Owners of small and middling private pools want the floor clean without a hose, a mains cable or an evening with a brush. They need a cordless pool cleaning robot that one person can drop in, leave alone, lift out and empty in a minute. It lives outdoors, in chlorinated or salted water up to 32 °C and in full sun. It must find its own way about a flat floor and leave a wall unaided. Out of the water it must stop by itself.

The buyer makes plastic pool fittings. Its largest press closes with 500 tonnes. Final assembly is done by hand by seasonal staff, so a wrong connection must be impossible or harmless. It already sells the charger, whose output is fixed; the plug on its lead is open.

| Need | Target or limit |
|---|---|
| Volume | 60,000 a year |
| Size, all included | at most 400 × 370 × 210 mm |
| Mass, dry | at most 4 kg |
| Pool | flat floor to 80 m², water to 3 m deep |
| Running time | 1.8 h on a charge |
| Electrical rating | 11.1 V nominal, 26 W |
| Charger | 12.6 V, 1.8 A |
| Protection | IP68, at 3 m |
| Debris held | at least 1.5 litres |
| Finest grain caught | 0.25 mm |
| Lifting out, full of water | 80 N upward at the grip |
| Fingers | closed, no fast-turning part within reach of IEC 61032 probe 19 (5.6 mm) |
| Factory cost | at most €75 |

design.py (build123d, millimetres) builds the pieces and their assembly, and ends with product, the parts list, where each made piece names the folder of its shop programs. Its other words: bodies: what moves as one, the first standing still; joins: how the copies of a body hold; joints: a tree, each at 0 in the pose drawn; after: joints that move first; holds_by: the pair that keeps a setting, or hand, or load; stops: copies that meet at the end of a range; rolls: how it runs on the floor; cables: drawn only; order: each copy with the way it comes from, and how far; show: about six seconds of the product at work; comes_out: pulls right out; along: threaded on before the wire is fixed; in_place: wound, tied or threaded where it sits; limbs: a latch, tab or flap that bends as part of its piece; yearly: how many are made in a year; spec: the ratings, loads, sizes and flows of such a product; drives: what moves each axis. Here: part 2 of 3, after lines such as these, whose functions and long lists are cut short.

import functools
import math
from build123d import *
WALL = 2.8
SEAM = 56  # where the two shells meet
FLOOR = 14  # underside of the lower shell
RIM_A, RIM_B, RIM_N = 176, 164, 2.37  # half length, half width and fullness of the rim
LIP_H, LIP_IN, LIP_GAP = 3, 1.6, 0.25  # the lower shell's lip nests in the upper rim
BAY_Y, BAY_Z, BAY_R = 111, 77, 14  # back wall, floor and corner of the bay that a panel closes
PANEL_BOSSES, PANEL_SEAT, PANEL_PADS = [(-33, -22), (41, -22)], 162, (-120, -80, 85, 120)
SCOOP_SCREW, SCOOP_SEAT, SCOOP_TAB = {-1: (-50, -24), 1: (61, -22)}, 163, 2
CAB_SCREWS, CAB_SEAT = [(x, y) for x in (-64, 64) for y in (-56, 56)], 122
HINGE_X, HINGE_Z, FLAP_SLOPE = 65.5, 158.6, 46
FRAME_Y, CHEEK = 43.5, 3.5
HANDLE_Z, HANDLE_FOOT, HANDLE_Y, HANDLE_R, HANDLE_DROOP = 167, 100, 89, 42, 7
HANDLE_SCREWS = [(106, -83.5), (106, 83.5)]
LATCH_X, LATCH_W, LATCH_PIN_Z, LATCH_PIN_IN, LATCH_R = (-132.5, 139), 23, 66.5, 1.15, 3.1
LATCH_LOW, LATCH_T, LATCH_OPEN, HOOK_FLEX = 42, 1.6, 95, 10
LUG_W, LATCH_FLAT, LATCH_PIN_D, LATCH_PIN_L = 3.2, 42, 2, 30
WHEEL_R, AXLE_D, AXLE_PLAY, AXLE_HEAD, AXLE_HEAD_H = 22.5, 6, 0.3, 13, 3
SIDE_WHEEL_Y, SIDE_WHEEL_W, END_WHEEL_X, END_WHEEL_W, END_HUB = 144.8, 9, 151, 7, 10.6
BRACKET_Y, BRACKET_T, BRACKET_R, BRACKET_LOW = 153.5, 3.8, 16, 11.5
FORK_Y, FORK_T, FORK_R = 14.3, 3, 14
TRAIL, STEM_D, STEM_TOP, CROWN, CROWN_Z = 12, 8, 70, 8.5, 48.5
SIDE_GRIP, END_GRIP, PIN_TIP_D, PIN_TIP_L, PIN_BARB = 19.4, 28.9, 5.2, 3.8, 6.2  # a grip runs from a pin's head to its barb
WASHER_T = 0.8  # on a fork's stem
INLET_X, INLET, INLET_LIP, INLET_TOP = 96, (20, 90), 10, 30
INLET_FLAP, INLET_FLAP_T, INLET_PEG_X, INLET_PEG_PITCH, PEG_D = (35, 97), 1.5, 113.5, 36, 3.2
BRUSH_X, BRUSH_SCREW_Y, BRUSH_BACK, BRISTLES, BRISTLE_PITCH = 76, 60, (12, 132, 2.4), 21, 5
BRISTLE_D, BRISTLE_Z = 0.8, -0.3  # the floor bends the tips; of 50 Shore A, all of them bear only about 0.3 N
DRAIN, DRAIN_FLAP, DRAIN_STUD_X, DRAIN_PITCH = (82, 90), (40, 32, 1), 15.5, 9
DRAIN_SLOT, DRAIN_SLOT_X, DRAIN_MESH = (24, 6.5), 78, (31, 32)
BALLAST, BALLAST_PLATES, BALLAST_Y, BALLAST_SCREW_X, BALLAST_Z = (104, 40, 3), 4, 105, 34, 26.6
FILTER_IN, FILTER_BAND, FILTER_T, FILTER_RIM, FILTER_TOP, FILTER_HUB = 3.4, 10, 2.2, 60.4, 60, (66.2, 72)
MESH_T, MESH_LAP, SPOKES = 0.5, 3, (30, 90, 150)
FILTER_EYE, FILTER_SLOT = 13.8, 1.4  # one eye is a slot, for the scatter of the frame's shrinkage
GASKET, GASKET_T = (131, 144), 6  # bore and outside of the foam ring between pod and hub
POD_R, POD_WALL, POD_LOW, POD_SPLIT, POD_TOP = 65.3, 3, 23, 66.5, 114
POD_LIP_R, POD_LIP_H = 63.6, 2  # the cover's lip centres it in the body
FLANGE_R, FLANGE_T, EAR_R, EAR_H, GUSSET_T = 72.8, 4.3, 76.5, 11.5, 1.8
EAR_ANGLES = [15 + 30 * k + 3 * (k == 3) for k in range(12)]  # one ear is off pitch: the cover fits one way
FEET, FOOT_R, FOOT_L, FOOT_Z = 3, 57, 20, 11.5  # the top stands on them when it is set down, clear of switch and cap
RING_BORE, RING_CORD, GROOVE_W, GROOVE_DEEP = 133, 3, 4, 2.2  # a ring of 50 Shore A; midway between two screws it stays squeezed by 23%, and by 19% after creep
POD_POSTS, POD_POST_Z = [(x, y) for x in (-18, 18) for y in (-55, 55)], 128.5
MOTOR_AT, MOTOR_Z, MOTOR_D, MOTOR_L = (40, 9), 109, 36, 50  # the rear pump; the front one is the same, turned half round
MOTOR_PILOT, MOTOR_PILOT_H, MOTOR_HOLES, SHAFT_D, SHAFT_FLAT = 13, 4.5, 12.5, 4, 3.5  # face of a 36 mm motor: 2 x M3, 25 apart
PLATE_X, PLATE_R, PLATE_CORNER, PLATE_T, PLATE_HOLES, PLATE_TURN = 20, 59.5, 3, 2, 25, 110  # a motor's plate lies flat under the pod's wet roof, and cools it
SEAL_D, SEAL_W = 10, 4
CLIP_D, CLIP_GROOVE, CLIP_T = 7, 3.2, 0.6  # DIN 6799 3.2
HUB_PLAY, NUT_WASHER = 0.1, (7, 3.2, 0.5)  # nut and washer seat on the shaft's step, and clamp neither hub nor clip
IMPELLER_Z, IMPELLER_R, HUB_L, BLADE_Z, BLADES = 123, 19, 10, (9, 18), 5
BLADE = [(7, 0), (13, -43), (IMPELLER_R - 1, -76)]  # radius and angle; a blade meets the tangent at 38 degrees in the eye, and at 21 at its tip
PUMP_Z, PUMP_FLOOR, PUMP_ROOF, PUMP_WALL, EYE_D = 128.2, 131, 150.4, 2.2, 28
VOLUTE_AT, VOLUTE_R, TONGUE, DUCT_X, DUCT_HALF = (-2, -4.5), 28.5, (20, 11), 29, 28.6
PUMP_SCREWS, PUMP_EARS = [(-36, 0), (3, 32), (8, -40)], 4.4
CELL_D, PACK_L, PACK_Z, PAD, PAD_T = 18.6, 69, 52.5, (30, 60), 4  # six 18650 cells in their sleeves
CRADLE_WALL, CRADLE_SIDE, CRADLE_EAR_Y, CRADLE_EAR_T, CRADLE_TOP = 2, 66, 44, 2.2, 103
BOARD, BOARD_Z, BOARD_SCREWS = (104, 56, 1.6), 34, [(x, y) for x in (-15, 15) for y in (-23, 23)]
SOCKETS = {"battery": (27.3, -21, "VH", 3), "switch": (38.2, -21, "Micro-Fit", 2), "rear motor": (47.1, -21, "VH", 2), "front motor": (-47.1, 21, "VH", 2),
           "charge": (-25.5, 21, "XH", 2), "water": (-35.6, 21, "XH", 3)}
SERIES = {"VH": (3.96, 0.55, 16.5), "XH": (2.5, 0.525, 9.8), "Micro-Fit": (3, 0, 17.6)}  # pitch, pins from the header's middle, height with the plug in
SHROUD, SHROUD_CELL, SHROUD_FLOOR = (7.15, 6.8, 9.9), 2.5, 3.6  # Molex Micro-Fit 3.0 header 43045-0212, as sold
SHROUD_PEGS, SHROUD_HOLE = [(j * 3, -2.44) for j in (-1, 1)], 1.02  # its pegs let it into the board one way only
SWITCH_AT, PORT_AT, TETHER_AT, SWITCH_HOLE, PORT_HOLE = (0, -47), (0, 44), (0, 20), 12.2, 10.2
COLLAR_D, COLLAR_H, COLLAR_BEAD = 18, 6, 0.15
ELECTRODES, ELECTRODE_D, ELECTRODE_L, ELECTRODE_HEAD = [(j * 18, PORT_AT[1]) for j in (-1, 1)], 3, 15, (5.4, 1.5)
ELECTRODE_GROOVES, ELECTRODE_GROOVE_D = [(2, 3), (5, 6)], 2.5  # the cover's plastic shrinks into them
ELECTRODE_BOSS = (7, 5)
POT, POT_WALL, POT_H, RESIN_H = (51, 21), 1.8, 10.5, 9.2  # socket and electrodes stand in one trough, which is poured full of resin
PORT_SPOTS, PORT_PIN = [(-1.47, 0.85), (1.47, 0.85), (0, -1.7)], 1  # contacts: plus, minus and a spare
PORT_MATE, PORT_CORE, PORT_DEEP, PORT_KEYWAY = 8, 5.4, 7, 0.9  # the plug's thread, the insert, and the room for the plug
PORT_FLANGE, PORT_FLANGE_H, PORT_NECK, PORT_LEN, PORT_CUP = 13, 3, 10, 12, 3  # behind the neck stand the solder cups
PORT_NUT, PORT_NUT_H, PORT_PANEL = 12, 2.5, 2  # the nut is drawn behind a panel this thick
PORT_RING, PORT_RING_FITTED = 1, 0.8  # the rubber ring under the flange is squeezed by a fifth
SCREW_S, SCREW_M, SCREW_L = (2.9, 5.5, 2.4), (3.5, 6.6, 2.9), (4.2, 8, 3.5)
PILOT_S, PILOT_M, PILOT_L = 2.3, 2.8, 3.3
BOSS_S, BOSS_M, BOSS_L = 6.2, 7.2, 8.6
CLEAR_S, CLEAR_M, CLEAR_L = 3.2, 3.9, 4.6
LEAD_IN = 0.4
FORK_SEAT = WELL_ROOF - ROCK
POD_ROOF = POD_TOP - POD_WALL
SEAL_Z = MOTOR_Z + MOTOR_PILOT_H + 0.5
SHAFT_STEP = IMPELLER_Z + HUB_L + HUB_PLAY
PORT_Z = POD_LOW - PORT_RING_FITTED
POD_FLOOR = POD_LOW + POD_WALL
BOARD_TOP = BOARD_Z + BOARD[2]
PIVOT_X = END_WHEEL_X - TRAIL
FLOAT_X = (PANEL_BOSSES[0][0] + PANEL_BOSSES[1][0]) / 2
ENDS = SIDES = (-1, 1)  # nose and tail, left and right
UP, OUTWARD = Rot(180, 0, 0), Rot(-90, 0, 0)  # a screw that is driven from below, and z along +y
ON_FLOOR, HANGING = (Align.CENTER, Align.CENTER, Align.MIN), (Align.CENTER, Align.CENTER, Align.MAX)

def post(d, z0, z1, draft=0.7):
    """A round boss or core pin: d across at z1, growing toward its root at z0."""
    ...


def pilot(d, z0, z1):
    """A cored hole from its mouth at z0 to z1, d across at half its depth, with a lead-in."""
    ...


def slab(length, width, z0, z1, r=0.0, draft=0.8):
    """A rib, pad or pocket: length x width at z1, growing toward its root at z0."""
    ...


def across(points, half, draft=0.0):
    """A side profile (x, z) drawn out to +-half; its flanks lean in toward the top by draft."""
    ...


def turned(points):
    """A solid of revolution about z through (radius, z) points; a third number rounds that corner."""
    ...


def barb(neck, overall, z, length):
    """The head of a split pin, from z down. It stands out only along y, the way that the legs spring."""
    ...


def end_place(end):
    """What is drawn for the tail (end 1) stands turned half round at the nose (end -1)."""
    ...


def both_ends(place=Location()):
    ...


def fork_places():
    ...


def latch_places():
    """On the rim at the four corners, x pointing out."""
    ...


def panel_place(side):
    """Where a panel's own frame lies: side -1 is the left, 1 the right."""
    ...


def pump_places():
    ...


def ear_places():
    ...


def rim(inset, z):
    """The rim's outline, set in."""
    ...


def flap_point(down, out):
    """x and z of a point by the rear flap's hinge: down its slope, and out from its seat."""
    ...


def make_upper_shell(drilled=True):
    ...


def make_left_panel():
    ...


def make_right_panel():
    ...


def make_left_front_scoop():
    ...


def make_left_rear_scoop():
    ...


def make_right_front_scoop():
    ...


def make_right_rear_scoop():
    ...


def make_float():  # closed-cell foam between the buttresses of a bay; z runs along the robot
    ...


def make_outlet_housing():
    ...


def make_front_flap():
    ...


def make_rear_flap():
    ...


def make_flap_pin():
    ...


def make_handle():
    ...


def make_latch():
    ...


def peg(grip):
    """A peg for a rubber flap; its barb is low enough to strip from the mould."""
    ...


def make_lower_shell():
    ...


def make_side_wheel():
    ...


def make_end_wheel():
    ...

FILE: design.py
def make_wheel_pin(grip):
    r, neck = AXLE_D / 2, PIN_TIP_D / 2
    with BuildPart() as pin:
        add(turned([(0, AXLE_HEAD_H), (AXLE_HEAD / 2, AXLE_HEAD_H - 0.25, 0.7), (AXLE_HEAD / 2, 0.05), (r, 0), (r, PIN_TIP_L - grip + 0.4),
                    (neck, PIN_TIP_L - grip), (neck, -grip), (0, -grip)]))
        add(barb(PIN_TIP_D, PIN_BARB, -grip, 3.5))
        add(pin_core(grip), mode=Mode.SUBTRACT)
    return pin.part


def pin_core(grip):
    """A pin's bore, and the slit that lets its barb spring in."""
    with BuildPart() as core:
        add(post(2.5, -grip - 4, -0.5, 0.55))
        add(slab(9, 1.4, -grip - 4, -grip + 5.8, draft=0.55))
    return core.part


def pin_hole(grip):
    """The two holes that a pin sits in, from its head at z = 0."""
    with BuildPart() as hole:
        add([post(AXLE_D + 0.2, 1, -6, 0.55), post(PIN_TIP_D + 0.15, PIN_TIP_L + 2 - grip, -grip - 1, 0.55)])
    return hole.part


def make_side_wheel_pin():
    return make_wheel_pin(SIDE_GRIP)


def make_end_wheel_pin():
    return make_wheel_pin(END_GRIP)


def fork_gap():
    return across([(-40, 0), (40, 0), (40, CROWN_Z), (-40, CROWN_Z)], FORK_Y - FORK_T, 0.6)


def make_fork():  # its stem stands on z, and the axle trails toward +x
    top = FORK_SEAT - 0.6
    with BuildPart() as fork:
        with BuildSketch(Plane.XZ):
            with BuildLine():
                Polyline((TRAIL + FORK_R, WHEEL_R), (CROWN, CROWN_Z), (CROWN, top), (-CROWN, top), (-CROWN, CROWN_Z), (-CROWN - 0.4, WHEEL_R))
                ThreePointArc((-CROWN - 0.4, WHEEL_R), (TRAIL, WHEEL_R - FORK_R), (TRAIL + FORK_R, WHEEL_R))
            make_face()
        extrude(amount=FORK_Y + 1, both=True)
        with BuildSketch(Plane.YZ):
            Polygon((-FORK_Y + 0.25, 0), (FORK_Y - 0.25, 0), (FORK_Y, WHEEL_R), (FORK_Y - 0.35, SEAM), (0.35 - FORK_Y, SEAM), (-FORK_Y, WHEEL_R), align=None)
        extrude(amount=30, both=True, mode=Mode.INTERSECT)
        add(fork_gap(), mode=Mode.SUBTRACT)
        with Locations((0, 0, top)):
            Cylinder(STEM_D / 2 + 1.6, FORK_SEAT - top, align=ON_FLOOR)
        add(post(STEM_D - 0.1, top, STEM_TOP, 0.55))
        chamfer(fork.edges().sort_by(Axis.Z)[-1], LEAD_IN)
        add(pilot(PILOT_M, STEM_TOP, CROWN_Z + 2.5), mode=Mode.SUBTRACT)
        add(Pos(TRAIL, FORK_Y, WHEEL_R) * OUTWARD * pin_hole(END_GRIP), mode=Mode.SUBTRACT)
    return fork.part


# ======== On the underside
def make_inlet_flap():  # its pegs stand along y
    with BuildPart() as flap:
        with BuildSketch():
            with Locations((5 - INLET_FLAP[0] / 2, 0)):
                RectangleRounded(*INLET_FLAP, 3)
            with GridLocations(0, INLET_PEG_PITCH, 1, 3):
                Circle(PEG_D / 2 - 0.1, mode=Mode.SUBTRACT)
        extrude(amount=INLET_FLAP_T)
    return flap.part


def make_drain_flap():  # suction holds it shut; it sags open when the robot is lifted out
    with BuildPart() as flap:
        with BuildSketch():
            RectangleRounded(*DRAIN_FLAP[:2], 4)
        extrude(amount=-DRAIN_FLAP[2])
        with Locations(*[(DRAIN_STUD_X, j * DRAIN_PITCH) for j in (-1, 1)]):
            add(turned([(0, 0), (1.5, 0), (1.5, WALL), (2.1, WALL), (2.1, WALL + 0.5), (0.9, WALL + 3.5), (0, WALL + 3.5)]))
    return flap.part


def make_drain_mesh():  # the filter's cloth: it keeps the dirt in while the water drains
    with BuildPart() as patch:
        with BuildSketch():
            RectangleRounded(*DRAIN_MESH, 3)
        extrude(amount=MESH_T)
    return patch.part


def make_brush():
    with BuildPart() as brush:
        with BuildSketch():
            RectangleRounded(*BRUSH_BACK[:2], 3)
            with GridLocations(0, 2 * BRUSH_SCREW_Y, 1, 2):
                Circle(CLEAR_M / 2, mode=Mode.SUBTRACT)
        extrude(amount=-BRUSH_BACK[2])
        for j in (-1, 1):  # two staggered rows
            with Locations((j * 2.4, j * BRISTLE_PITCH / 4)):
                with GridLocations(0, BRISTLE_PITCH, 1, BRISTLES):
                    add(post(BRISTLE_D, -BRUSH_BACK[2], BRISTLE_Z - FLOOR, 1))
    return brush.part


def make_ballast():
    with BuildPart() as plate:
        with BuildSketch():
            RectangleRounded(*BALLAST[:2], 4)
            with GridLocations(2 * BALLAST_SCREW_X, 0, 2, 1):
                Circle(CLEAR_L / 2, mode=Mode.SUBTRACT)
        extrude(amount=BALLAST[2])
    return plate.part


# ======== Filter tray, on z = 0
def mesh_outline():
    with BuildSketch() as outline:
        add(rim(FILTER_IN + MESH_LAP, 0))
        Circle(FILTER_HUB[1] - MESH_LAP, mode=Mode.SUBTRACT)
        with GridLocations(2 * PIVOT_X, 0, 2, 1):
            Circle(10, mode=Mode.SUBTRACT)
    return outline.sketch


def make_filter_mesh():  # polyester, 180 micron openings
    with BuildPart() as mesh:
        extrude(mesh_outline(), MESH_T)
    return mesh.part


def make_filter_frame():
    high = FILTER_RIM - SEAM
    with BuildPart() as frame:
        with BuildSketch():
            add(rim(FILTER_IN - 1, 0) - rim(FILTER_IN + FILTER_BAND, 0))
            Circle(FILTER_HUB[1])
            for angle in SPOKES:
                Rectangle(2 * RIM_A + 20, 7, rotation=angle)
            with GridLocations(2 * PIVOT_X + 26, 0, 2, 1):
                SlotOverall(52, 26)
            with Locations((-PIVOT_X, 0)):  # the forks' bushes locate it
                Circle(FILTER_EYE / 2, mode=Mode.SUBTRACT)
            with Locations((PIVOT_X, 0)):
                SlotCenterToCenter(FILTER_SLOT, FILTER_EYE, mode=Mode.SUBTRACT)
        extrude(amount=FILTER_T)
        with BuildSketch(Plane.XY.offset(FILTER_T)):  # ribs
            add(rim(FILTER_IN - 1, 0) - rim(FILTER_IN + 2.2, 0))
            for angle in SPOKES:
                Rectangle(2 * RIM_A + 20, 1.8, rotation=angle)
            Circle(FLANGE_R + 0.5, mode=Mode.SUBTRACT)  # the hub stays flat for the pod's gasket
        extrude(amount=FILTER_TOP - SEAM - FILTER_T)
        add(post(2 * FILTER_HUB[0], FILTER_TOP - SEAM + 1, -1), mode=Mode.SUBTRACT)
        extrude(rim(FILTER_IN, -1), high + 2, dir=(0, 0, 1), mode=Mode.INTERSECT)
        extrude(rim(LIP_IN + 0.1, LIP_H) - rim(FILTER_IN + 1, LIP_H), high - LIP_H, dir=(0, 0, 1))  # the flange lies on the lower shell's lip, and the upper shell shuts it in
        add(make_filter_mesh(), mode=Mode.SUBTRACT)  # the mesh is stretched and welded into this recess after moulding
    return frame.part


def make_hub_gasket():  # soft open-cell foam, as cut; squeezed by a third with some 13 N, it takes up the shells' +-0.8
    return make_ring(GASKET[1], GASKET[0], GASKET_T)


# ======== Power pod
def plate_holes(apart=PLATE_HOLES):
    return [place * Rot(0, 0, PLATE_TURN) * Pos(j * apart, 0) for place in pump_places() for j in (-1, 1)]


def pump_posts():
    return [place * Pos(p) for place in pump_places() for p in PUMP_SCREWS]


def flange(z0, z1):
    with BuildPart() as body:
        with BuildSketch(Plane.XY.offset(z1)):
            Circle(FLANGE_R)
            with Locations(*[place * Pos(-3, 0) for place in ear_places()]):
                SlotOverall(16, 10)
        extrude(amount=z0 - z1, taper=-1)
    return body.part


def make_pod_body():
    r, groove = POD_R - 0.8, (RING_BORE + RING_CORD) / 2
    with BuildPart() as pod:
        add(flange(POD_SPLIT, POD_SPLIT + FLANGE_T))
        add(turned([(0, POD_SPLIT + 1), (POD_R, POD_SPLIT + 1), (r, POD_TOP, 4), (0, POD_TOP)]))
        with Locations(*ear_places()):
            add(post(BOSS_M, POD_SPLIT + 1, POD_SPLIT + EAR_H))
            add(Pos((POD_R - EAR_R) / 2 - 1, 0) * slab(EAR_R - POD_R, GUSSET_T, POD_SPLIT + 1, POD_SPLIT + EAR_H - 0.5))  # a gusset ties each boss to the wall
        with Locations(*POD_POSTS):
            add(post(BOSS_M, POD_TOP - 2, POD_POST_Z))
            add(pilot(PILOT_M, POD_POST_Z, POD_TOP), mode=Mode.SUBTRACT)
        with Locations(*pump_posts()):
            add(post(BOSS_S, POD_TOP - 2.5, PUMP_Z))
            add(pilot(PILOT_S, PUMP_Z, POD_TOP), mode=Mode.SUBTRACT)
        with Locations(*pump_places()):
            add(post(SEAL_D + 5.4, POD_TOP - 1, SEAL_Z + SEAL_W + 2.3, 1))
            add(post(MOTOR_PILOT + 5.4, POD_TOP - 1, SEAL_Z + 2, 1))
        with Locations(*plate_holes(MOTOR_HOLES)):  # blisters over the heads of the motors' screws
            add(post(11, POD_TOP - 1, POD_TOP + 2.5, 3))
        with Locations(*plate_holes()):
            add(post(BOSS_S, POD_TOP - 1, POD_TOP + 7.3))
        add(turned([(0, POD_SPLIT - 1), (POD_R - POD_WALL, POD_SPLIT - 1), (r - POD_WALL, POD_ROOF, 1.5), (0, POD_ROOF)]), mode=Mode.SUBTRACT)
        add(post(2 * POD_LIP_R + 0.5, POD_SPLIT - 1, POD_SPLIT + POD_LIP_H + 0.3, 2), mode=Mode.SUBTRACT)
        with Locations(*pump_places()):  # pilot for the motor, seat for the shaft seal, and the shaft's hole
            bore = SHAFT_D / 2 + 0.6
            add(turned([(0, POD_ROOF - 1), (MOTOR_PILOT / 2 + 0.06, POD_ROOF - 1), (MOTOR_PILOT / 2 + 0.06, SEAL_Z - 0.3), (SEAL_D / 2 + 0.4, SEAL_Z - 0.3),
                        (SEAL_D / 2, SEAL_Z + 0.3), (SEAL_D / 2, SEAL_Z + SEAL_W), (bore, SEAL_Z + SEAL_W), (bore, SEAL_Z + 8), (0, SEAL_Z + 8)]), mode=Mode.SUBTRACT)
        with Locations(*plate_holes(MOTOR_HOLES)):
            add(post(6.2, POD_ROOF - 1, POD_ROOF + 2.8, 3), mode=Mode.SUBTRACT)
        with Locations(*plate_holes()):
            add(pilot(PILOT_S, POD_ROOF, POD_TOP + 5.2), mode=Mode.SUBTRACT)
        with GridLocations(0, 2 * CRADLE_EAR_Y, 1, 2):
            add(post(BOSS_S, POD_ROOF + 1, CRADLE_TOP))
            add(pilot(PILOT_S, CRADLE_TOP, POD_ROOF + 0.4), mode=Mode.SUBTRACT)
        add(turned([(groove - GROOVE_W / 2 - 0.1, POD_SPLIT - 0.1), (groove + GROOVE_W / 2 + 0.1, POD_SPLIT - 0.1),
                    (groove + GROOVE_W / 2, POD_SPLIT + GROOVE_DEEP, 0.4), (groove - GROOVE_W / 2, POD_SPLIT + GROOVE_DEEP, 0.4)]), mode=Mode.SUBTRACT)
        with Locations(*ear_places()):
            add(pilot(PILOT_M, POD_SPLIT, POD_SPLIT + EAR_H + 0.1), mode=Mode.SUBTRACT)
    return pod.part


def trough():
    return slab(*POT, POD_FLOOR + POT_H + 1, POD_FLOOR, POT[1] / 2 - 0.5, 0.6)


def electrode_boss():
    return post(ELECTRODE_BOSS[0], POD_FLOOR - 1, POD_FLOOR + ELECTRODE_BOSS[1])


def make_pod_cover(electrodes=True):
    r, collar = POD_R - 0.7, POD_LOW - COLLAR_H
    with BuildPart() as cover:
        add(flange(POD_SPLIT, POD_SPLIT - FLANGE_T))
        add(turned([(0, POD_LOW), (r, POD_LOW, 5), (POD_R, POD_SPLIT - 1), (0, POD_SPLIT - 1)]))
        add(post(2 * POD_LIP_R, POD_SPLIT - 1, POD_SPLIT + POD_LIP_H, 2))
        add(turned([(0, POD_FLOOR), (r - POD_WALL, POD_FLOOR, 2), (POD_R - POD_WALL, POD_SPLIT + 3), (0, POD_SPLIT + 3)]), mode=Mode.SUBTRACT)
        with Locations(*ear_places()):
            add(post(CLEAR_M, POD_SPLIT + 1, POD_SPLIT - FLANGE_T - 1), mode=Mode.SUBTRACT)
        with Locations(*BOARD_SCREWS):
            add(post(BOSS_S, POD_FLOOR - 1, BOARD_Z))
            add(pilot(PILOT_S, BOARD_Z, POD_FLOOR - 0.6), mode=Mode.SUBTRACT)
        with Locations(PORT_AT):  # the cap plugs into a collar round the charging socket
            add(post(COLLAR_D + 4, POD_LOW + 1, collar))
            add(post(COLLAR_D, collar - 1, POD_LOW, 0.55), mode=Mode.SUBTRACT)
            bead = COLLAR_D / 2 - COLLAR_BEAD  # the cap snaps in behind it
            add(turned([(bead + 0.5, collar + 0.1), (bead, collar + 0.6), (bead, collar + 1), (bead + 0.5, collar + 2)]))
            add(slab(POT[0] + 2 * POT_WALL, POT[1] + 2 * POT_WALL, POD_FLOOR - 1, POD_FLOOR + POT_H, POT[1] / 2 + POT_WALL - 0.5, 0.6) - trough())
        with PolarLocations(FOOT_R, FEET):
            add([slab(1.8, FOOT_L, POD_LOW + 1, FOOT_Z), Pos(-2.5, 0) * slab(5, 1.8, POD_LOW + 1, FOOT_Z + 0.5)])
        with Locations(TETHER_AT):
            add([post(4.2, POD_LOW + 1, collar), Pos(0, 0, collar) * UP * peg(1.5)])
        with BuildSketch(Plane.XY.offset(POD_LOW)):
            with Locations(PORT_AT):
                Circle(PORT_HOLE / 2)
            with Locations(SWITCH_AT):
                Circle(SWITCH_HOLE / 2)
        extrude(amount=POD_WALL, mode=Mode.SUBTRACT)
        with Locations(*ELECTRODES):
            add(electrode_boss())
        if electrodes:
            add([Pos(x, y, POD_LOW) * make_electrode() for x, y in ELECTRODES], mode=Mode.SUBTRACT)
    return cover.part


def make_electrode():  # its head lies in the water, under z = 0; a lead is crimped onto its other end
    head, high = ELECTRODE_HEAD
    with BuildPart() as pin:
        add(turned([(0, -high), (head / 2, -high, 0.5), (head / 2, 0), (ELECTRODE_D / 2, 0), (ELECTRODE_D / 2, ELECTRODE_L), (0, ELECTRODE_L)]))
        add([turned([(ELECTRODE_GROOVE_D / 2, z0), (head, z0), (head, z1), (ELECTRODE_GROOVE_D / 2, z1)]) for z0, z1 in ELECTRODE_GROOVES], mode=Mode.SUBTRACT)
    return pin.part


def make_potting():  # as poured, about the socket's axis: it seals the socket's thread and contacts, and both electrodes
    with BuildPart() as resin:
        add(trough())
        split(bisect_by=Plane.XY.offset(POD_FLOOR + RESIN_H), keep=Keep.BOTTOM)
        with Locations(*[(x - PORT_AT[0], y - PORT_AT[1]) for x, y in ELECTRODES]):
            add(electrode_boss(), mode=Mode.SUBTRACT)
            Cylinder(ELECTRODE_D / 2, POD_LOW + ELECTRODE_L, align=ON_FLOOR, mode=Mode.SUBTRACT)
        with BuildSketch(Plane.XY.offset(POD_FLOOR)):
            RegularPolygon(PORT_NUT / 2, 6, major_radius=False)
        extrude(amount=PORT_NUT_H, mode=Mode.SUBTRACT)
        with Locations(Pos(0, 0, PORT_Z) * UP):
            Cylinder(PORT_NECK / 2, PORT_LEN, align=HANGING, mode=Mode.SUBTRACT)
            with Locations(*PORT_SPOTS):
                Cylinder(PORT_PIN / 2 + 0.2, PORT_LEN + PORT_CUP, align=HANGING, mode=Mode.SUBTRACT)
    return resin.part


def make_port_cap():  # it keeps the contacts dry; its plug stands on z = 0, and its tether runs toward -y
    reach, r = PORT_AT[1] - TETHER_AT[1], COLLAR_D / 2
    with BuildPart() as cap:
        with BuildSketch():
            Circle(r + 2.5)
            with Locations((0, -reach / 2 + 7)):  # tether, and a tab to pull on
                SlotOverall(reach + 23, 9, rotation=90)
            with Locations((0, -reach)):
                Circle(PEG_D / 2 - 0.1, mode=Mode.SUBTRACT)
        extrude(amount=-1.5)
        inner, tip = PORT_FLANGE / 2 - 0.25, COLLAR_H - 0.2  # its skirt is squeezed by a fifth between the collar and the socket's flange
        add(turned([(inner - 0.1, 0), (r, 0), (r, 1.1), (r + 0.3, 1.8), (r + 0.25, tip - 0.6), (r - 0.3, tip), (inner + 0.4, tip), (inner, tip - 0.4)]))
    return cap.part


def make_motor_plate():  # the rear one, about the pod's axis; it is laid in with heat paste
    with BuildPart() as plate:
        with BuildSketch() as outline:
            Circle(PLATE_R)
            split(bisect_by=Plane.YZ.offset(PLATE_X))
            fillet([v for v in outline.vertices() if v.X < PLATE_X + 1], PLATE_CORNER)
            with Locations(Location(MOTOR_AT, PLATE_TURN)):
                Circle(MOTOR_PILOT / 2 + 0.1, mode=Mode.SUBTRACT)
                with Locations(*[(j * x, 0) for x in (MOTOR_HOLES, PLATE_HOLES) for j in (-1, 1)]):
                    Circle(CLEAR_S / 2 + 0.1, mode=Mode.SUBTRACT)
        extrude(amount=PLATE_T)
    return plate.part


def cradle_room():
    """The pack's pocket, and the notch that leaves its sides free."""
    with BuildPart() as room:
        add(slab(2 * CELL_D + 0.4, PACK_L + 0.6, CRADLE_TOP + 1, PACK_Z, 0.6, 0.6))
        add(slab(60, PACK_L - 8, CRADLE_TOP + 1, CRADLE_SIDE, draft=3))
    return room.part


def make_battery_cradle():
    with BuildPart() as cradle:
        add(slab(2 * (CELL_D + CRADLE_WALL) + 0.4, PACK_L + 2 * CRADLE_WALL + 0.6, CRADLE_TOP, PACK_Z - CRADLE_WALL, 0.6 + CRADLE_WALL, 0.6))
        with BuildSketch(Plane.XY.offset(CRADLE_TOP)):
            SlotOverall(2 * CRADLE_EAR_Y + 14, 16, rotation=90)
            with GridLocations(0, 2 * CRADLE_EAR_Y, 1, 2):
                Circle(CLEAR_S / 2, mode=Mode.SUBTRACT)
        extrude(amount=-CRADLE_EAR_T)
        add(cradle_room(), mode=Mode.SUBTRACT)
    return cradle.part


def make_battery_pad():  # as cut; the pack squeezes it by a third
    with BuildPart() as pad:
        with BuildSketch():
            RectangleRounded(*PAD, 3)
        extrude(amount=PAD_T)
    return pad.part


def header_pins(series, poles):
    pitch, row, _ = SERIES[series]
    if series == "Micro-Fit":  # two rows, the second by the latch
        return [(0, row + pitch / 2), (0, row - pitch / 2)]
    return [((k - (poles - 1) / 2) * pitch, row) for k in range(poles)]


def make_board():
    with BuildPart() as board:
        with BuildSketch():
            RectangleRounded(*BOARD[:2], 4)
            with Locations(*BOARD_SCREWS):
                Circle(CLEAR_S / 2, mode=Mode.SUBTRACT)
            with Locations(*[(x + dx, y + math.copysign(dy, x)) for x, y, series, poles in SOCKETS.values() if series == "VH" for dx, dy in header_pins(series, poles)]):
                Circle(0.85, mode=Mode.SUBTRACT)  # for the power headers' pins
            with Locations(SOCKETS["switch"][:2]):
                with Locations(*header_pins("Micro-Fit", 2), *SHROUD_PEGS):
                    Circle(SHROUD_HOLE / 2, mode=Mode.SUBTRACT)
        extrude(amount=BOARD[2])
    return board.part


# ======== Pumps, about the motor's axis; the jet leaves toward +x
def volute(grow):
    """The spiral chamber and its duct, seen from above."""
    (x, y), far = VOLUTE_AT, 52
    with BuildSketch() as plan:
        with Locations(VOLUTE_AT):
            Circle(VOLUTE_R + grow)
        right, left = -MOTOR_AT[1] - DUCT_HALF - grow, -MOTOR_AT[1] + DUCT_HALF + grow
        Polygon((x, y - VOLUTE_R + 0.5 - grow), (DUCT_X - 0.1 * grow, right), (far, right), (far, left), (DUCT_X - 0.4 * grow, left),
                (TONGUE[0] - 0.7 * grow, TONGUE[1] + 0.7 * grow), align=None)
    return plan.sketch


def past_mouth():
    """All beyond the duct's mouth, which lies against the back of the flap's seat."""
    (x0, z0), (x1, z1) = (flap_point(down, -WALL - 0.35) for down in (-10, 60))
    return across([(x0 - MOTOR_AT[0], z0), (x1 - MOTOR_AT[0], z1), (80, z1), (80, z0)], 60)


def pump_ears():
    with BuildSketch() as ears:
        for x, y in PUMP_SCREWS:
            with Locations(Location((x, y), math.degrees(math.atan2(y, x))) * Pos(-4, 0)):
                SlotOverall(16, 8)
    return ears.sketch


def make_pump_base():
    with BuildPart() as base:
        with BuildSketch(Plane.XY.offset(PUMP_Z)):
            add([volute(PUMP_WALL), pump_ears()])
            with Locations(*PUMP_SCREWS):
                Circle(CLEAR_S / 2, mode=Mode.SUBTRACT)
        extrude(amount=2)
        with BuildSketch(Plane.XY.offset(PUMP_Z + 2)):  # the raised floor locates the casing
            add(volute(-0.25))
        extrude(amount=PUMP_FLOOR - PUMP_Z - 2)
        add(post(EYE_D + 5, PUMP_Z + 1, PUMP_Z - 2.5, 3))
        add(turned([(0, PUMP_Z - 3), (EYE_D / 2 + 1.6, PUMP_Z - 3), (EYE_D / 2, PUMP_Z, 4), (EYE_D / 2 - 0.1, PUMP_FLOOR + 1), (0, PUMP_FLOOR + 1)]), mode=Mode.SUBTRACT)
        x, z = flap_point(0, -WALL - 0.35)
        with Locations((x + (z - PUMP_FLOOR) / math.tan(math.radians(FLAP_SLOPE)) - MOTOR_AT[0], 0, PUMP_Z)):  # it ends at the mouth
            Box(20, 100, 10, align=(Align.MIN, Align.CENTER, Align.CENTER), mode=Mode.SUBTRACT)
    return base.part


def casing_form(depth):
    with BuildPart() as body:
        with BuildSketch(Plane.XY.offset(PUMP_Z + 2)):
            add(volute(PUMP_WALL - depth))
        extrude(amount=PUMP_ROOF + PUMP_WALL - depth - PUMP_Z - 2, taper=0.7)
    return body.part


def make_pump_casing():
    with BuildPart() as casing:
        add(casing_form(0))
        with BuildSketch(Plane.XY.offset(PUMP_Z + 2)):
            add(pump_ears())
            with Locations(*PUMP_SCREWS):
                Circle(CLEAR_S / 2, mode=Mode.SUBTRACT)
        extrude(amount=PUMP_EARS - 2)
        add([casing_form(PUMP_WALL), past_mouth()], mode=Mode.SUBTRACT)
    return casing.part


def shaft_section(play, z0, z1, draft=0.0):
    """The motor shaft with its flat: play all round at z1, growing toward z0."""
    with BuildPart() as body:
        with BuildSketch(Plane.XY.offset(z1)):
            Circle(SHAFT_D / 2 + play)
            with Locations((SHAFT_FLAT - SHAFT_D / 2 + play, 0)):
                Rectangle(5, 5, align=(Align.MIN, Align.CENTER), mode=Mode.SUBTRACT)
        extrude(amount=z0 - z1, taper=-draft)
    return body.part


def make_impeller():  # semi-open, with backward-curved blades; it turns anticlockwise seen from above
    low, top = BLADE_Z
    with BuildPart() as impeller:
        with BuildSketch(Plane.XY.offset(top)):
            Circle(IMPELLER_R)
        extrude(amount=2)
        with BuildSketch(Plane.XY.offset(top), mode=Mode.PRIVATE) as blade:
            with BuildLine():
                ThreePointArc(*[Vector(r, 0).rotate(Axis.Z, a) for r, a in BLADE])
            trace(line_width=1.7)
        with PolarLocations(0, BLADES):
            add(extrude(blade.sketch, amount=low - top, dir=(0, 0, 1), taper=0.6, mode=Mode.PRIVATE))
        add(turned([(0, 0), (3.9, 0), (4.1, HUB_L - 4), (7.6, HUB_L - 1), (7.9, top + 1), (0, top + 1)]))
        add([post(11.2, top + 3, HUB_L), shaft_section(0.01, -1, HUB_L + 1, 0.55), post(SHAFT_D - 1.2, 0, 1, 45)], mode=Mode.SUBTRACT)
    return impeller.part


# ======== Bought parts
def make_screw(size, length):
    d, head, high = size
    with BuildPart() as screw:
        add(turned([(0, -length), (0.1 * d, -length), (d / 2, 0.8 * d - length), (d / 2, 0), (head / 2, 0), (head / 2, 0.55 * high), (0.33 * head, high), (0, high)]))
        with Locations(*[Location((0, 0, high), angle) for angle in (0, 90)]):  # cross recess
            Box(0.5 * head, 0.12 * head, high, mode=Mode.SUBTRACT)
    return screw.part


def make_motor_screw():
    with BuildPart() as screw:
        add(turned([(0, -6), (1.15, -6), (1.5, -5.6), (1.5, 0), (2.8, 0), (2.8, 1.1), (1.6, 2.4), (0, 2.4)]))
    return screw.part


def make_ring(outer, bore, height):
    with BuildPart() as ring:
        Cylinder(outer / 2, height, align=ON_FLOOR)
        Cylinder(bore / 2, height, align=ON_FLOOR, mode=Mode.SUBTRACT)
    return ring.part


def make_nut(flats, bore, height, collar):
    with BuildPart() as nut:
        with BuildSketch():
            RegularPolygon(flats / 2, 6, major_radius=False)
        extrude(amount=height)
        Cylinder(0.47 * flats, height + collar, align=ON_FLOOR)
        Cylinder(bore / 2, height + collar, align=ON_FLOOR, mode=Mode.SUBTRACT)
    return nut.part

def make_latch_pin():
    r = LATCH_PIN_D / 2
    with BuildPart() as pin:
        add(turned([(0, 0), (r - 0.3, 0), (r, 0.3), (r, LATCH_PIN_L - 3.2), (r + 0.02, LATCH_PIN_L - 3), (r + 0.02, LATCH_PIN_L - 0.2), (r - 0.2, LATCH_PIN_L), (0, LATCH_PIN_L)]))
    return pin.part


def make_motor():  # its face lies on z = 0
    with BuildPart() as motor:
        add(turned([(0, -MOTOR_L), (MOTOR_D / 2, -MOTOR_L, 1), (MOTOR_D / 2, 0, 1), (MOTOR_PILOT / 2, 0), (MOTOR_PILOT / 2, MOTOR_PILOT_H, 0.5), (0, MOTOR_PILOT_H)]))
        with Locations(*[(j * MOTOR_HOLES, 0, 0) for j in (-1, 1)]):
            Cylinder(1.5, 5, align=HANGING, mode=Mode.SUBTRACT)
        with Locations(*[(-12, j * 3, -MOTOR_L) for j in (-1, 1)]):  # terminals
            Box(0.6, 2.8, 4, align=HANGING)
        with Locations((0, 0, 3 - MOTOR_L)):
            Cylinder(SHAFT_D / 2 + 0.03, MOTOR_L + 2, align=ON_FLOOR, mode=Mode.SUBTRACT)
    return motor.part


def make_motor_shaft():  # groove for the clip, flat for the hub, and a step down to the M3 end
    flat, step = IMPELLER_Z - MOTOR_Z, SHAFT_STEP - MOTOR_Z
    with BuildPart() as shaft:
        with Locations((0, 0, flat)):
            Cylinder(SHAFT_D / 2, flat + MOTOR_L - 3.05, align=HANGING)
        add(shaft_section(0, flat, step))
        add(turned([(0, step), (1.5, step), (1.5, step + 5.6), (1.1, step + 6), (0, step + 6)]))
        add(Pos(0, 0, flat - CLIP_T) * make_ring(CLIP_D, CLIP_GROOVE, CLIP_T + 0.05), mode=Mode.SUBTRACT)
    return shaft.part


def make_clip():
    with BuildPart() as clip:
        add(make_ring(CLIP_D, CLIP_GROOVE, CLIP_T))
        Box(CLIP_D, 0.85 * CLIP_GROOVE, CLIP_T, align=(Align.MIN, Align.CENTER, Align.MIN), mode=Mode.SUBTRACT)
    return clip.part


def make_shaft_seal():  # its open side, with the garter spring, faces the water at +z; its rubber rim is 0.25 over its seat
    r, outer = SHAFT_D / 2, (SEAL_D + 0.25) / 2
    with BuildPart() as seal:
        add(turned([(r + 0.7, 0), (outer - 0.3, 0), (outer, 0.5), (outer, SEAL_W - 0.5), (outer - 0.3, SEAL_W), (outer - 1, SEAL_W), (outer - 1, 1.2), (r + 1.4, 1.2),
                    (r + 1.3, 2.1), (r + 1.7, 2.7), (r + 1.2, 3.6), (r + 0.8, 3.6), (r, 2.9), (r + 0.7, 1.2)]))
    return seal.part


def make_pod_seal():
    with BuildPart() as ring:
        Torus((RING_BORE + RING_CORD) / 2, RING_CORD / 2)
    return ring.part


def make_battery():  # the cells lie along y; the protection board is under the wrap at the -y end
    with BuildPart() as pack:
        with BuildSketch(Plane.XZ):
            with Locations((0, 1.5 * CELL_D)):
                with GridLocations(CELL_D, CELL_D, 2, 3):
                    Circle(CELL_D / 2)
                Rectangle(2 * CELL_D - 4, 2 * CELL_D)
                Rectangle(CELL_D, 3 * CELL_D - 4)
        extrude(amount=PACK_L / 2, both=True)
    return pack.part


def make_switch():  # its shoulder lies on z = 0, and its bush points down
    with BuildPart() as switch:
        Box(15, 15, 15, align=ON_FLOOR)
        Cylinder(6, POD_WALL + 5, align=HANGING)
        with Locations(*[(j * 3, 0, 15) for j in (-1, 1)]):  # terminals
            Box(0.6, 2.8, 4, align=ON_FLOOR)
        with Locations((0, 0, 3)):
            Cylinder(3.05, 12, align=HANGING, mode=Mode.SUBTRACT)
    return switch.part


def make_switch_plunger():
    with BuildPart() as plunger:
        with Locations((0, 0, 0.5)):
            Cylinder(3, POD_WALL + 9, align=HANGING)
        fillet(plunger.edges().sort_by(Axis.Z)[0], 1)
    return plunger.part


def make_switch_boot():  # its rim seals on z = 0
    with BuildPart() as boot:
        add(turned([(6, 0), (9.5, 0), (9.5, -4.5, 1), (7.2, -5.5), (6, -9.8, 2.5), (0, -9.8), (0, -8.6), (4.8, -8.6, 1.5), (6, -5.2)]))
    return boot.part


def make_port_shell():  # its flange's seat lies on z = 0, and the plug comes from +z
    with BuildPart() as shell:
        Cylinder(PORT_NECK / 2, PORT_LEN, align=HANGING)
        Cylinder(PORT_FLANGE / 2, PORT_FLANGE_H, align=ON_FLOOR)
        chamfer(shell.faces().sort_by(Axis.Z)[-1].edges(), 0.4)
        Cylinder(PORT_MATE / 2, 3 * PORT_LEN, mode=Mode.SUBTRACT)
    return shell.part


def make_port_insert():
    with BuildPart() as insert:
        with Locations((0, 0, -PORT_LEN)):
            Cylinder(PORT_MATE / 2 - 0.03, PORT_LEN + PORT_FLANGE_H - PORT_DEEP, align=ON_FLOOR)
            Cylinder(PORT_CORE / 2, PORT_LEN + PORT_FLANGE_H - 0.5, align=ON_FLOOR)
        with Locations((0, PORT_CORE / 2, PORT_FLANGE_H)):  # keyway
            Box(PORT_KEYWAY, 0.7, 2 * PORT_DEEP, mode=Mode.SUBTRACT)
        with Locations(*PORT_SPOTS):
            Cylinder(PORT_PIN / 2 + 0.23, 3 * PORT_LEN, mode=Mode.SUBTRACT)
    return insert.part


def make_port_contacts():
    low, top = -PORT_LEN - PORT_CUP, PORT_FLANGE_H - 0.8
    with BuildPart() as contacts:
        with BuildSketch(Plane.XY.offset(low)):
            with Locations(*PORT_SPOTS):
                Circle(PORT_PIN / 2 + 0.2)
        extrude(amount=top - low)
        for z, depth in ((top, -PORT_DEEP), (low, PORT_CUP - 0.8)):  # for the plug's pins, and for the solder
            with BuildSketch(Plane.XY.offset(z)):
                with Locations(*PORT_SPOTS):
                    Circle(PORT_PIN / 2 + 0.02)
            extrude(amount=depth, mode=Mode.SUBTRACT)
    return contacts.part


def make_port_nut():
    with BuildPart() as nut:
        with BuildSketch(Plane.XY.offset(-PORT_PANEL - PORT_NUT_H)):
            RegularPolygon(PORT_NUT / 2, 6, major_radius=False)
            Circle(PORT_NECK / 2 + 0.04, mode=Mode.SUBTRACT)
        extrude(amount=PORT_NUT_H)
    return nut.part


def make_power_socket(poles):  # a base, square pins and the wall that the plug locks on
    span = (poles - 1) * SERIES["VH"][0]
    with BuildPart() as socket:
        with Locations((0, -0.85)):
            Box(span + 3.9, 6.8, 3.2, align=ON_FLOOR)
        with Locations((0, 3.4)):
            Box(span + 1.5, 1.7, 9.4, align=ON_FLOOR)
        with Locations(*[(x, y, 10.9) for x, y in header_pins("VH", poles)]):
            Box(1.14, 1.14, 14.6, align=HANGING)
    return socket.part


def make_power_plug(poles):
    pitch, _, top = SERIES["VH"]
    with BuildPart() as plug:
        with Locations((0, -0.9, top)):
            Box((poles - 1) * pitch + 3.9, 6.7, top - 3.2, align=HANGING)
        with Locations((0, 3.9, top - 3)):  # latch
            Box(4, 3.2, 1.5, align=HANGING)
        with Locations((0, 4.95, top - 3)):
            Box(4, 1.1, 8, align=HANGING)
        with Locations(*header_pins("VH", poles)):
            Box(1.1, 1.1, 11.5, align=ON_FLOOR, mode=Mode.SUBTRACT)
    return plug.part


def shroud_cells(width):
    """A square cell round each pin; the second has two corners cut off as a key."""
    first, second = header_pins("Micro-Fit", 2)
    with BuildSketch() as cells:
        with Locations(first, second):
            Rectangle(width, width)
        chamfer(cells.vertices().group_by(Axis.Y)[0], 0.6)
    return cells.sketch


def make_switch_socket():  # a shroud with the latch's catch at -y, two solder tails and two pegs
    with BuildPart() as socket:
        Box(*SHROUD, align=ON_FLOOR)
        with BuildSketch(Plane.XY.offset(SHROUD_FLOOR)):
            add(shroud_cells(SHROUD_CELL))
        extrude(amount=SHROUD[2], mode=Mode.SUBTRACT)
        with Locations((0, -4.1, 7)):
            Box(1.4, 1.4, 1.4, align=ON_FLOOR)
        with Locations(*header_pins("Micro-Fit", 2)):
            Box(0.64, 0.64, 3.2, align=HANGING)
        with Locations(*SHROUD_PEGS):
            Cylinder(0.45, 3.2, align=HANGING)
    return socket.part


def make_switch_plug():
    top = SERIES["Micro-Fit"][2]
    with BuildPart() as plug:
        with BuildSketch(Plane.XY.offset(SHROUD_FLOOR)):
            add(shroud_cells(SHROUD_CELL + 0.06))
        extrude(amount=SHROUD[2] - SHROUD_FLOOR)
        chamfer(plug.edges().group_by(Axis.Z)[0], 0.3)
        with Locations((0, 0, top)):
            Box(6.85, SHROUD[1], top - SHROUD[2], align=HANGING)
        with Locations((0, -4.2, top - 4)):  # latch
            Box(3.4, 1.6, 1.5, align=HANGING)
        with Locations((0, -5.5, top - 1)):
            Box(3.4, 1, 11, align=HANGING)
    return plug.part


def make_signal_socket(poles):
    span = (poles - 1) * SERIES["XH"][0]
    with BuildPart() as socket:
        Box(span + 4.9, 5.75, 7, align=ON_FLOOR)
        with Locations((0, 0, 2)):
            Box(span + 3.4, 4.2, 7, align=ON_FLOOR, mode=Mode.SUBTRACT)
        with Locations((0, -2.5, 3)):  # keyway
            Box(span - 0.5, 2, 7, align=ON_FLOOR, mode=Mode.SUBTRACT)
    return socket.part


def make_signal_plug(poles):
    pitch, _, top = SERIES["XH"]
    span = (poles - 1) * pitch
    with BuildPart() as plug:
        with Locations((0, 0, 2)):
            Box(span + 3.46, 4.26, top - 2, align=ON_FLOOR)
        with Locations((0, -2.3, 3.2)):  # key
            Box(span - 0.7, 1, top - 3.2, align=ON_FLOOR)
        with Locations((0, 0, top)):
            Box(span + 4.8, 5.6, 1, align=HANGING)
    return plug.part


def make_desiccant():
    with BuildPart() as sachet:
        Box(28, 24, 4, align=ON_FLOOR)
        fillet(sachet.edges(), 1.5)
    return sachet.part


# ======== Places
FLAP_PLACE = Pos(HINGE_X, 0, HINGE_Z) * Rot(0, FLAP_SLOPE, 0)
LATCH_HINGES = [place * Pos(-LATCH_PIN_IN, 0, LATCH_PIN_Z) * Rot(90, 0, 0) for place in latch_places()]
SOCKET_PLACES = {name: Location((x, y, BOARD_TOP), 180 * (x < 0)) for name, (x, y, *_) in SOCKETS.items()}
POWER_PLACES = [SOCKET_PLACES[name] for name in ("rear motor", "front motor")]
FORK_PLACES = fork_places()
BALLAST_LOW = BALLAST_Z - BALLAST_PLATES * BALLAST[2]
MOTOR_PLACES = [place * Location((0, 0, MOTOR_Z), PLATE_TURN) for place in pump_places()]

if __name__ == "__main__":
    small_screw, pump_screw, motor_screw = make_screw(SCREW_S, 9.5), make_screw(SCREW_S, 13), make_motor_screw()
    fork_screw, screw, large_screw = make_screw(SCREW_M, 9.5), make_screw(SCREW_M, 13), make_screw(SCREW_L, 16)
    latch, latch_pin, flap_pin, foam = make_latch(), make_latch_pin(), make_flap_pin(), make_float()
    side_wheel, side_pin, end_wheel, end_pin, fork = make_side_wheel(), make_side_wheel_pin(), make_end_wheel(), make_end_wheel_pin(), make_fork()
    inlet_flap, drain_flap, brush, ballast, washer = make_inlet_flap(), make_drain_flap(), make_brush(), make_ballast(), make_ring(11, 3.7, WASHER_T)
    motor, shaft, plate, seal, impeller = make_motor(), make_motor_shaft(), make_motor_plate(), make_shaft_seal(), make_impeller()
    pump_base, pump_casing, lock_nut = make_pump_base(), make_pump_casing(), make_nut(5.5, 3, 2.4, 1.6)
    electrode, drain_mesh, ballast_screw, clip = make_electrode(), make_drain_mesh(), make_screw(SCREW_L, 22), make_clip()
    power_socket, power_plug, nut_washer = make_power_socket(2), make_power_plug(2), make_ring(*NUT_WASHER)
    assembly = Compound(children=[
        Location() * make_lower_shell(),  # Lower shell-1
        *[place * side_wheel for place in both_ends(Pos(0, SIDE_WHEEL_Y, WHEEL_R) * OUTWARD)],  # Side wheel
        *[place * side_pin for place in both_ends(Pos(0, BRACKET_Y, WHEEL_R) * OUTWARD)],  # Side wheel pin
        *[place * fork for place in FORK_PLACES],  # Fork
        *[place * Pos(TRAIL, 0, WHEEL_R) * OUTWARD * end_wheel for place in FORK_PLACES],  # End wheel
        *[place * Pos(TRAIL, FORK_Y, WHEEL_R) * OUTWARD * end_pin for place in FORK_PLACES],  # End wheel pin
        *[place * Pos(0, 0, STEM_TOP) * washer for place in FORK_PLACES],  # Fork washer
        *[place * Pos(0, 0, STEM_TOP + WASHER_T) * fork_screw for place in FORK_PLACES],  # Fork screw
        *[place * inlet_flap for place in both_ends(Pos(INLET_PEG_X, 0, INLET_TOP))],  # Inlet flap
        *[place * drain_flap for place in both_ends(Pos(*DRAIN, FLOOR))],  # Drain flap
        *[place * drain_mesh for place in both_ends(Pos(DRAIN_SLOT_X, DRAIN[1], FLOOR + WALL))],  # Drain mesh
        *[place * brush for place in both_ends(Pos(BRUSH_X, 0, FLOOR))],  # Brush
        *[place * UP * screw for j in SIDES for place in both_ends(Pos(BRUSH_X, j * BRUSH_SCREW_Y, FLOOR - BRUSH_BACK[2]))],  # Brush screw
        *[place * ballast for k in range(BALLAST_PLATES) for place in both_ends(Pos(0, BALLAST_Y, BALLAST_Z - (k + 1) * BALLAST[2]))],  # Ballast
        *[place * UP * ballast_screw for i in ENDS for place in both_ends(Pos(i * BALLAST_SCREW_X, BALLAST_Y, BALLAST_LOW))],  # Ballast screw
        Pos(0, 0, SEAM) * make_filter_frame(),  # Filter frame-1
        Pos(0, 0, SEAM) * make_filter_mesh(),  # Filter mesh-1
        Location() * make_upper_shell(),  # Upper shell-1
        *[Pos(FLOAT_X, j * (BAY_Y + 0.1), BAY_Z + 0.05) * Rot(90, j * 90, 0) * foam for j in SIDES],  # Float
        panel_place(-1) * make_left_panel(),  # Left panel-1
        panel_place(-1) * make_left_front_scoop(),  # Left front scoop-1
        panel_place(-1) * make_left_rear_scoop(),  # Left rear scoop-1
        panel_place(1) * make_right_panel(),  # Right panel-1
        panel_place(1) * make_right_front_scoop(),  # Right front scoop-1
        panel_place(1) * make_right_rear_scoop(),  # Right rear scoop-1
        *[panel_place(j) * Pos(x, -j * y, SCOOP_SEAT - SCOOP_TAB) * UP * small_screw for j in SIDES for x, y in SCOOP_SCREW.values()],  # Scoop screw
        *[panel_place(j) * Pos(x, -j * y, PANEL_SEAT - WALL) * UP * screw for j in SIDES for x, y in PANEL_BOSSES],  # Panel screw
        Location() * make_handle(),  # Handle-1
        *[Pos(x, y, HANDLE_FOOT - WALL) * UP * large_screw for x, y in HANDLE_SCREWS],  # Handle screw
        *[place * latch for place in LATCH_HINGES],  # Latch
        *[place * Pos(0, 0, -LATCH_PIN_L / 2) * latch_pin for place in LATCH_HINGES],  # Latch pin
        Location() * make_outlet_housing(),  # Outlet housing-1
        *[Pos(x, y, CAB_SEAT - WALL) * UP * screw for x, y in CAB_SCREWS],  # Housing screw
        end_place(-1) * FLAP_PLACE * make_front_flap(),  # Front flap-1
        end_place(1) * FLAP_PLACE * make_rear_flap(),  # Rear flap-1
        *[Pos(i * HINGE_X, j * FRAME_Y, HINGE_Z) * Rot(-90 * j, 0, 0) * flap_pin for i in ENDS for j in SIDES],  # Flap pin
        Location() * make_pod_body(),  # Pod body-1
        *[Pos(x, y, POD_POST_Z + WALL) * screw for x, y in POD_POSTS],  # Pod screw
        *[place * Pos(0, 0, SEAL_Z) * seal for place in pump_places()],  # Shaft seal
        *[place * motor for place in MOTOR_PLACES],  # Pump motor
        *[place * Pos(0, 0, MOTOR_Z) * shaft for place in pump_places()],  # Motor shaft
        *[place * plate for place in both_ends(Pos(0, 0, MOTOR_Z))],  # Motor plate
        *[place * Pos(j * MOTOR_HOLES, 0, PLATE_T) * motor_screw for place in MOTOR_PLACES for j in SIDES],  # Motor screw
        *[place * Pos(0, 0, MOTOR_Z) * UP * small_screw for place in plate_holes()],  # Plate screw
        *[place * Pos(0, 0, IMPELLER_Z - CLIP_T) * clip for place in pump_places()],  # Impeller clip
        *[place * pump_base for place in pump_places()],  # Pump base
        *[place * Pos(0, 0, IMPELLER_Z) * impeller for place in pump_places()],  # Impeller
        *[place * Pos(0, 0, SHAFT_STEP) * nut_washer for place in pump_places()],  # Impeller washer
        *[place * Pos(0, 0, SHAFT_STEP + NUT_WASHER[2]) * lock_nut for place in pump_places()],  # Impeller nut
        *[place * pump_casing for place in pump_places()],  # Pump casing
        *[place * Pos(0, 0, PUMP_Z + PUMP_EARS) * pump_screw for place in pump_posts()],  # Pump screw
        Pos(0, 0, POD_ROOF - PAD_T) * make_battery_pad(),  # Battery pad-1
        Pos(0, 0, PACK_Z) * make_battery(),  # Battery-1
        Location() * make_battery_cradle(),  # Battery cradle-1
        *[Pos(0, j * CRADLE_EAR_Y, CRADLE_TOP - CRADLE_EAR_T) * UP * small_screw for j in SIDES],  # Cradle screw
        Pos(0, 0, POD_SPLIT + GROOVE_DEEP / 2) * make_pod_seal(),  # Pod seal-1
        Location() * make_pod_cover(),  # Pod cover-1
        *[place * Pos(0, 0, POD_SPLIT - FLANGE_T) * UP * screw for place in ear_places()],  # Cover screw
        Pos(0, 0, POD_SPLIT - FLANGE_T - GASKET_T) * make_hub_gasket(),  # Hub gasket-1
        *[Pos(x, y, POD_LOW) * electrode for x, y in ELECTRODES],  # Electrode
        Pos(*SWITCH_AT, POD_FLOOR) * make_switch(),  # Power switch-1
        Pos(*SWITCH_AT, POD_FLOOR) * make_switch_plunger(),  # Switch plunger-1
        Pos(*SWITCH_AT, POD_LOW) * make_switch_boot(),  # Switch boot-1
        Pos(*PORT_AT, PORT_Z) * UP * make_port_shell(),  # Charging socket-1
        Pos(*PORT_AT, PORT_Z) * UP * make_port_insert(),  # Socket insert-1
        Pos(*PORT_AT, PORT_Z) * UP * make_port_contacts(),  # Socket contacts-1
        Pos(*PORT_AT, PORT_Z) * make_ring(PORT_FLANGE, PORT_NECK, PORT_RING),  # Socket seal-1
        Pos(*PORT_AT, POD_FLOOR - PORT_PANEL) * UP * make_port_nut(),  # Socket nut-1
        Pos(*PORT_AT) * make_potting(),  # Potting-1
        Pos(*PORT_AT, POD_LOW - COLLAR_H) * make_port_cap(),  # Port cap-1
        Pos(0, 0, POD_FLOOR) * make_desiccant(),  # Desiccant-1
        Pos(0, 0, BOARD_Z) * make_board(),  # Control board-1
        *[Pos(x, y, BOARD_TOP) * small_screw for x, y in BOARD_SCREWS],  # Board screw
        *[place * power_socket for place in POWER_PLACES],  # Power header
        *[place * power_plug for place in POWER_PLACES],  # Power plug
        SOCKET_PLACES["switch"] * make_switch_socket(),  # Switch header-1
        SOCKET_PLACES["switch"] * make_switch_plug(),  # Switch plug-1
        SOCKET_PLACES["battery"] * make_power_socket(3),  # Battery header-1
        SOCKET_PLACES["battery"] * make_power_plug(3),  # Battery plug-1
        SOCKET_PLACES["charge"] * make_signal_socket(2),  # Charge header-1
        SOCKET_PLACES["charge"] * make_signal_plug(2),  # Charge plug-1
        SOCKET_PLACES["water"] * make_signal_socket(3),  # Sensor header-1
        SOCKET_PLACES["water"] * make_signal_plug(3),  # Sensor plug-1
    ])


def copies(name, *numbers):
    """Names of copies: one number counts them, several pick them."""
    return [f"{name}-{n}" for n in (range(1, numbers[0] + 1) if len(numbers) == 1 else numbers)]


def spot(place, *point):
    return [round(v, 3) for v in (place * Pos(*point)).position]


def way(place, *direction):
    return [round(v, 5) for v in (place * Pos(*direction)).position - place.position]


def put(names, direction=None, travel=40):
    return {"put": [names] if isinstance(names, str) else names, **({"from": list(direction), "travel": travel} if direction else {})}


def made(name, material, finish, **more):
    return {name: {"folder": name.lower().replace(" ", "_"), "material": material, "finish": finish, **more}}


def stainless(name, size):
    return {name: {"bought": size, "material": "stainless steel 316", "finish": "stainless steel"}}


def thread(male, d, pitch, z0, z1, x=0):
    return {"male": male, "d": d, "pitch": pitch, "from": [x, 0, z0], "to": [x, 0, z1]}


def lead(d, colour, stations):
    return {"d": d, "finish": f"{colour} rubber", "through": [["top", list(p), list(t)] for p, t in stations]}


def into_plug(name, j):
    """The first pole (j = -1), the middle one or the last."""
    series, poles = SOCKETS[name][2:]
    x, y = header_pins(series, poles)[(j + 1) * (poles - 1) // 2]
    return spot(SOCKET_PLACES[name], x, y, SERIES[series][2]), BELOW


def motor_lead(end, j):
    """From a motor's terminal through a service loop to its plug: 70 mm, too short for the other motor's header, 90 mm away."""
    x, y, z = spot(MOTOR_PLACES[1], -12, -3 * j, -MOTOR_L - 2.5)
    loop = [((x, y - 0.3, z), (0.3, -1, 0)), ((50 + 1.2 * j, -12, 66), (0, -0.05, 1)), ((50 + 1.2 * j, -12, 74.5), ABOVE), ((49.5 + 1.2 * j, -19, 81.5), (0, -1, 0)),
            ((49 + 1.2 * j, -26, 74.5), BELOW), into_plug("rear motor", j)]
    return [((end * p[0], end * p[1], p[2]), (end * t[0], end * t[1], t[2])) for p, t in loop]


ABOVE, BELOW, ACROSS = (0, 0, 1), (0, 0, -1), (0, 1, 0)
BLACK, BLUE, GREY, WHITE = "#0b0b0c plastic", "#1f6f9c plastic", "#55595e plastic", "#e9e7e0 plastic"
POLES = ((-1, "red"), (1, "black"))
MOTOR = "brushless motor 3650 with built-in driver, 12 V 25 W, 4000 rpm, 4 mm shaft"
SWITCH = "latching push switch with M12 bush, 30 V DC 6 A, 10 N to press"
PORT = "circular connector M8 A, 3 pins, panel, front mount, 60 V, 3 A"
ENDS_NAMED = ((1, -1, "front"), (2, 1, "rear"))
HEADERS, PLUGS = ([*copies(f"Power {name}", 2), f"Switch {name}-1", f"Battery {name}-1", f"Charge {name}-1", f"Sensor {name}-1"] for name in ("header", "plug"))
LATCHES_OPEN = {f"latch {n}": LATCH_OPEN for n in (1, 2, 3, 4)}
TOP = [*(f"{name}-1" for name in ("Upper shell", "Left panel", "Left front scoop", "Left rear scoop", "Right panel", "Right front scoop", "Right rear scoop", "Handle",
                                  "Outlet housing", "Pod body", "Pod seal", "Pod cover", "Battery", "Battery pad", "Battery cradle", "Power switch", "Switch boot",
                                  "Charging socket", "Socket insert", "Socket contacts", "Socket seal", "Socket nut", "Potting", "Port cap", "Hub gasket", "Desiccant", "Control board")),
       *HEADERS, *PLUGS,
       *(copy for count, names in ((2, ("Float", "Handle screw", "Shaft seal", "Pump motor", "Motor plate", "Pump base", "Pump casing", "Cradle screw", "Electrode")),
                                   (4, ("Scoop screw", "Panel screw", "Latch pin", "Housing screw", "Pod screw", "Motor screw", "Plate screw", "Board screw")),
                                   (6, ("Pump screw",)), (len(EAR_ANGLES), ("Cover screw",))) for name in names for copy in copies(name, count))]

product = {
    "name": "Cordless pool cleaning robot",
    "yearly": 60000,
    "pieces": {
        **made("Lower shell", "ASA", BLACK), **made("Upper shell", "ASA", BLACK), **made("Outlet housing", "ASA", BLACK), **made("Handle", "ASA", BLACK),
        **made("Left panel", "ASA", BLUE), **made("Left front scoop", "ASA", BLACK), **made("Left rear scoop", "ASA", BLACK),
        **made("Right panel", "ASA", BLUE), **made("Right front scoop", "ASA", BLACK), **made("Right rear scoop", "ASA", BLACK),
        **made("Front flap", "ASA", BLUE), **made("Rear flap", "ASA", BLUE), **made("Flap pin", "acetal (POM)", BLUE),
        **made("Latch", "acetal (POM)", BLACK), **made("Float", "foam", "white foam"),
        **made("Side wheel", "acetal (POM)", BLACK), **made("End wheel", "acetal (POM)", BLACK), **made("Fork", "acetal (POM)", BLACK),
        **made("Side wheel pin", "PA6", BLACK), **made("End wheel pin", "PA6", BLACK),
        **made("Inlet flap", "rubber EPDM", "black rubber"), **made("Drain flap", "silicone", "grey rubber"), **made("Brush", "TPE", "black rubber"),
        **made("Ballast", "stainless steel 316", "stainless steel"), **made("Drain mesh", "fabric", "white fabric"),
        **made("Filter frame", "PP", GREY), **made("Filter mesh", "fabric", "white fabric"), **made("Hub gasket", "foam", "black foam"),
        **made("Pod body", "PC-ABS", GREY), **made("Pod cover", "PC-ABS", GREY), **made("Electrode", "stainless steel 316", "stainless steel"),
        **made("Port cap", "silicone", "black rubber"), **made("Motor plate", "aluminium 5052-H32", "aluminium"),
        **made("Pump base", "ABS", GREY), **made("Pump casing", "ABS", GREY), **made("Impeller", "PP-GF30", WHITE),
        **made("Battery cradle", "ABS V0", GREY), **made("Battery pad", "foam", "black foam"), **made("Control board", "FR4", "green plastic"),
        **{name: entry for size, names in (("TAPPING 2.9x9.5", ("Scoop screw", "Plate screw", "Cradle screw", "Board screw")), ("TAPPING 2.9x13", ("Pump screw",)),
                                           ("TAPPING 3.5x9.5", ("Fork screw",)), ("TAPPING 3.5x13", ("Brush screw", "Panel screw", "Housing screw", "Pod screw", "Cover screw")),
                                           ("TAPPING 4.2x16", ("Handle screw",)), ("TAPPING 4.2x22", ("Ballast screw",)), ("ISO10511 M3", ("Impeller nut",)), ("DIN6799 3.2", ("Impeller clip",)),
                                           ("ISO7089 M3", ("Impeller washer",)),
                                           ("ISO7045 M3x6", ("Motor screw",)),  # bought with a locking patch on the thread
                                           ("knurled hinge pin 2 x 30, knurl at one end, A4 stainless", ("Latch pin",)), ("large washer ISO7093 M3.5, 11 x 0.8, A4 stainless", ("Fork washer",)))
           for each in names for name, entry in stainless(each, size).items()},
        "Pod seal": {"bought": "ORING 133x3", "material": "silicone", "finish": "red rubber"},
        "Shaft seal": {"bought": "rotary shaft seal 4 x 10 x 4, FKM, stainless spring", "material": "rubber FKM", "finish": "brown rubber", "grams": 0.5},
        "Pump motor": {"bought": MOTOR, "material": "steel", "finish": "zinc steel", "grams": 160, "threads": [thread(False, 3, 0.5, 0, -5, j * MOTOR_HOLES) for j in SIDES]},
        "Motor shaft": {"bought": MOTOR, "material": "stainless steel 316", "finish": "stainless steel", "grams": 7,
                        "threads": [thread(True, 3, 0.5, SHAFT_STEP - MOTOR_Z, SHAFT_STEP - MOTOR_Z + 6)]},
        "Battery": {"bought": "lithium-ion battery pack 3S2P 18650, 11.1 V 5.2 Ah, with protection board and thermistor", "finish": "blue plastic", "grams": 295},
        "Power switch": {"bought": SWITCH, "finish": "black plastic", "grams": 6, "threads": [thread(True, 12, 0.75, 0, -POD_WALL - 5)]},
        "Switch plunger": {"bought": SWITCH, "finish": "black plastic", "grams": 0.5},
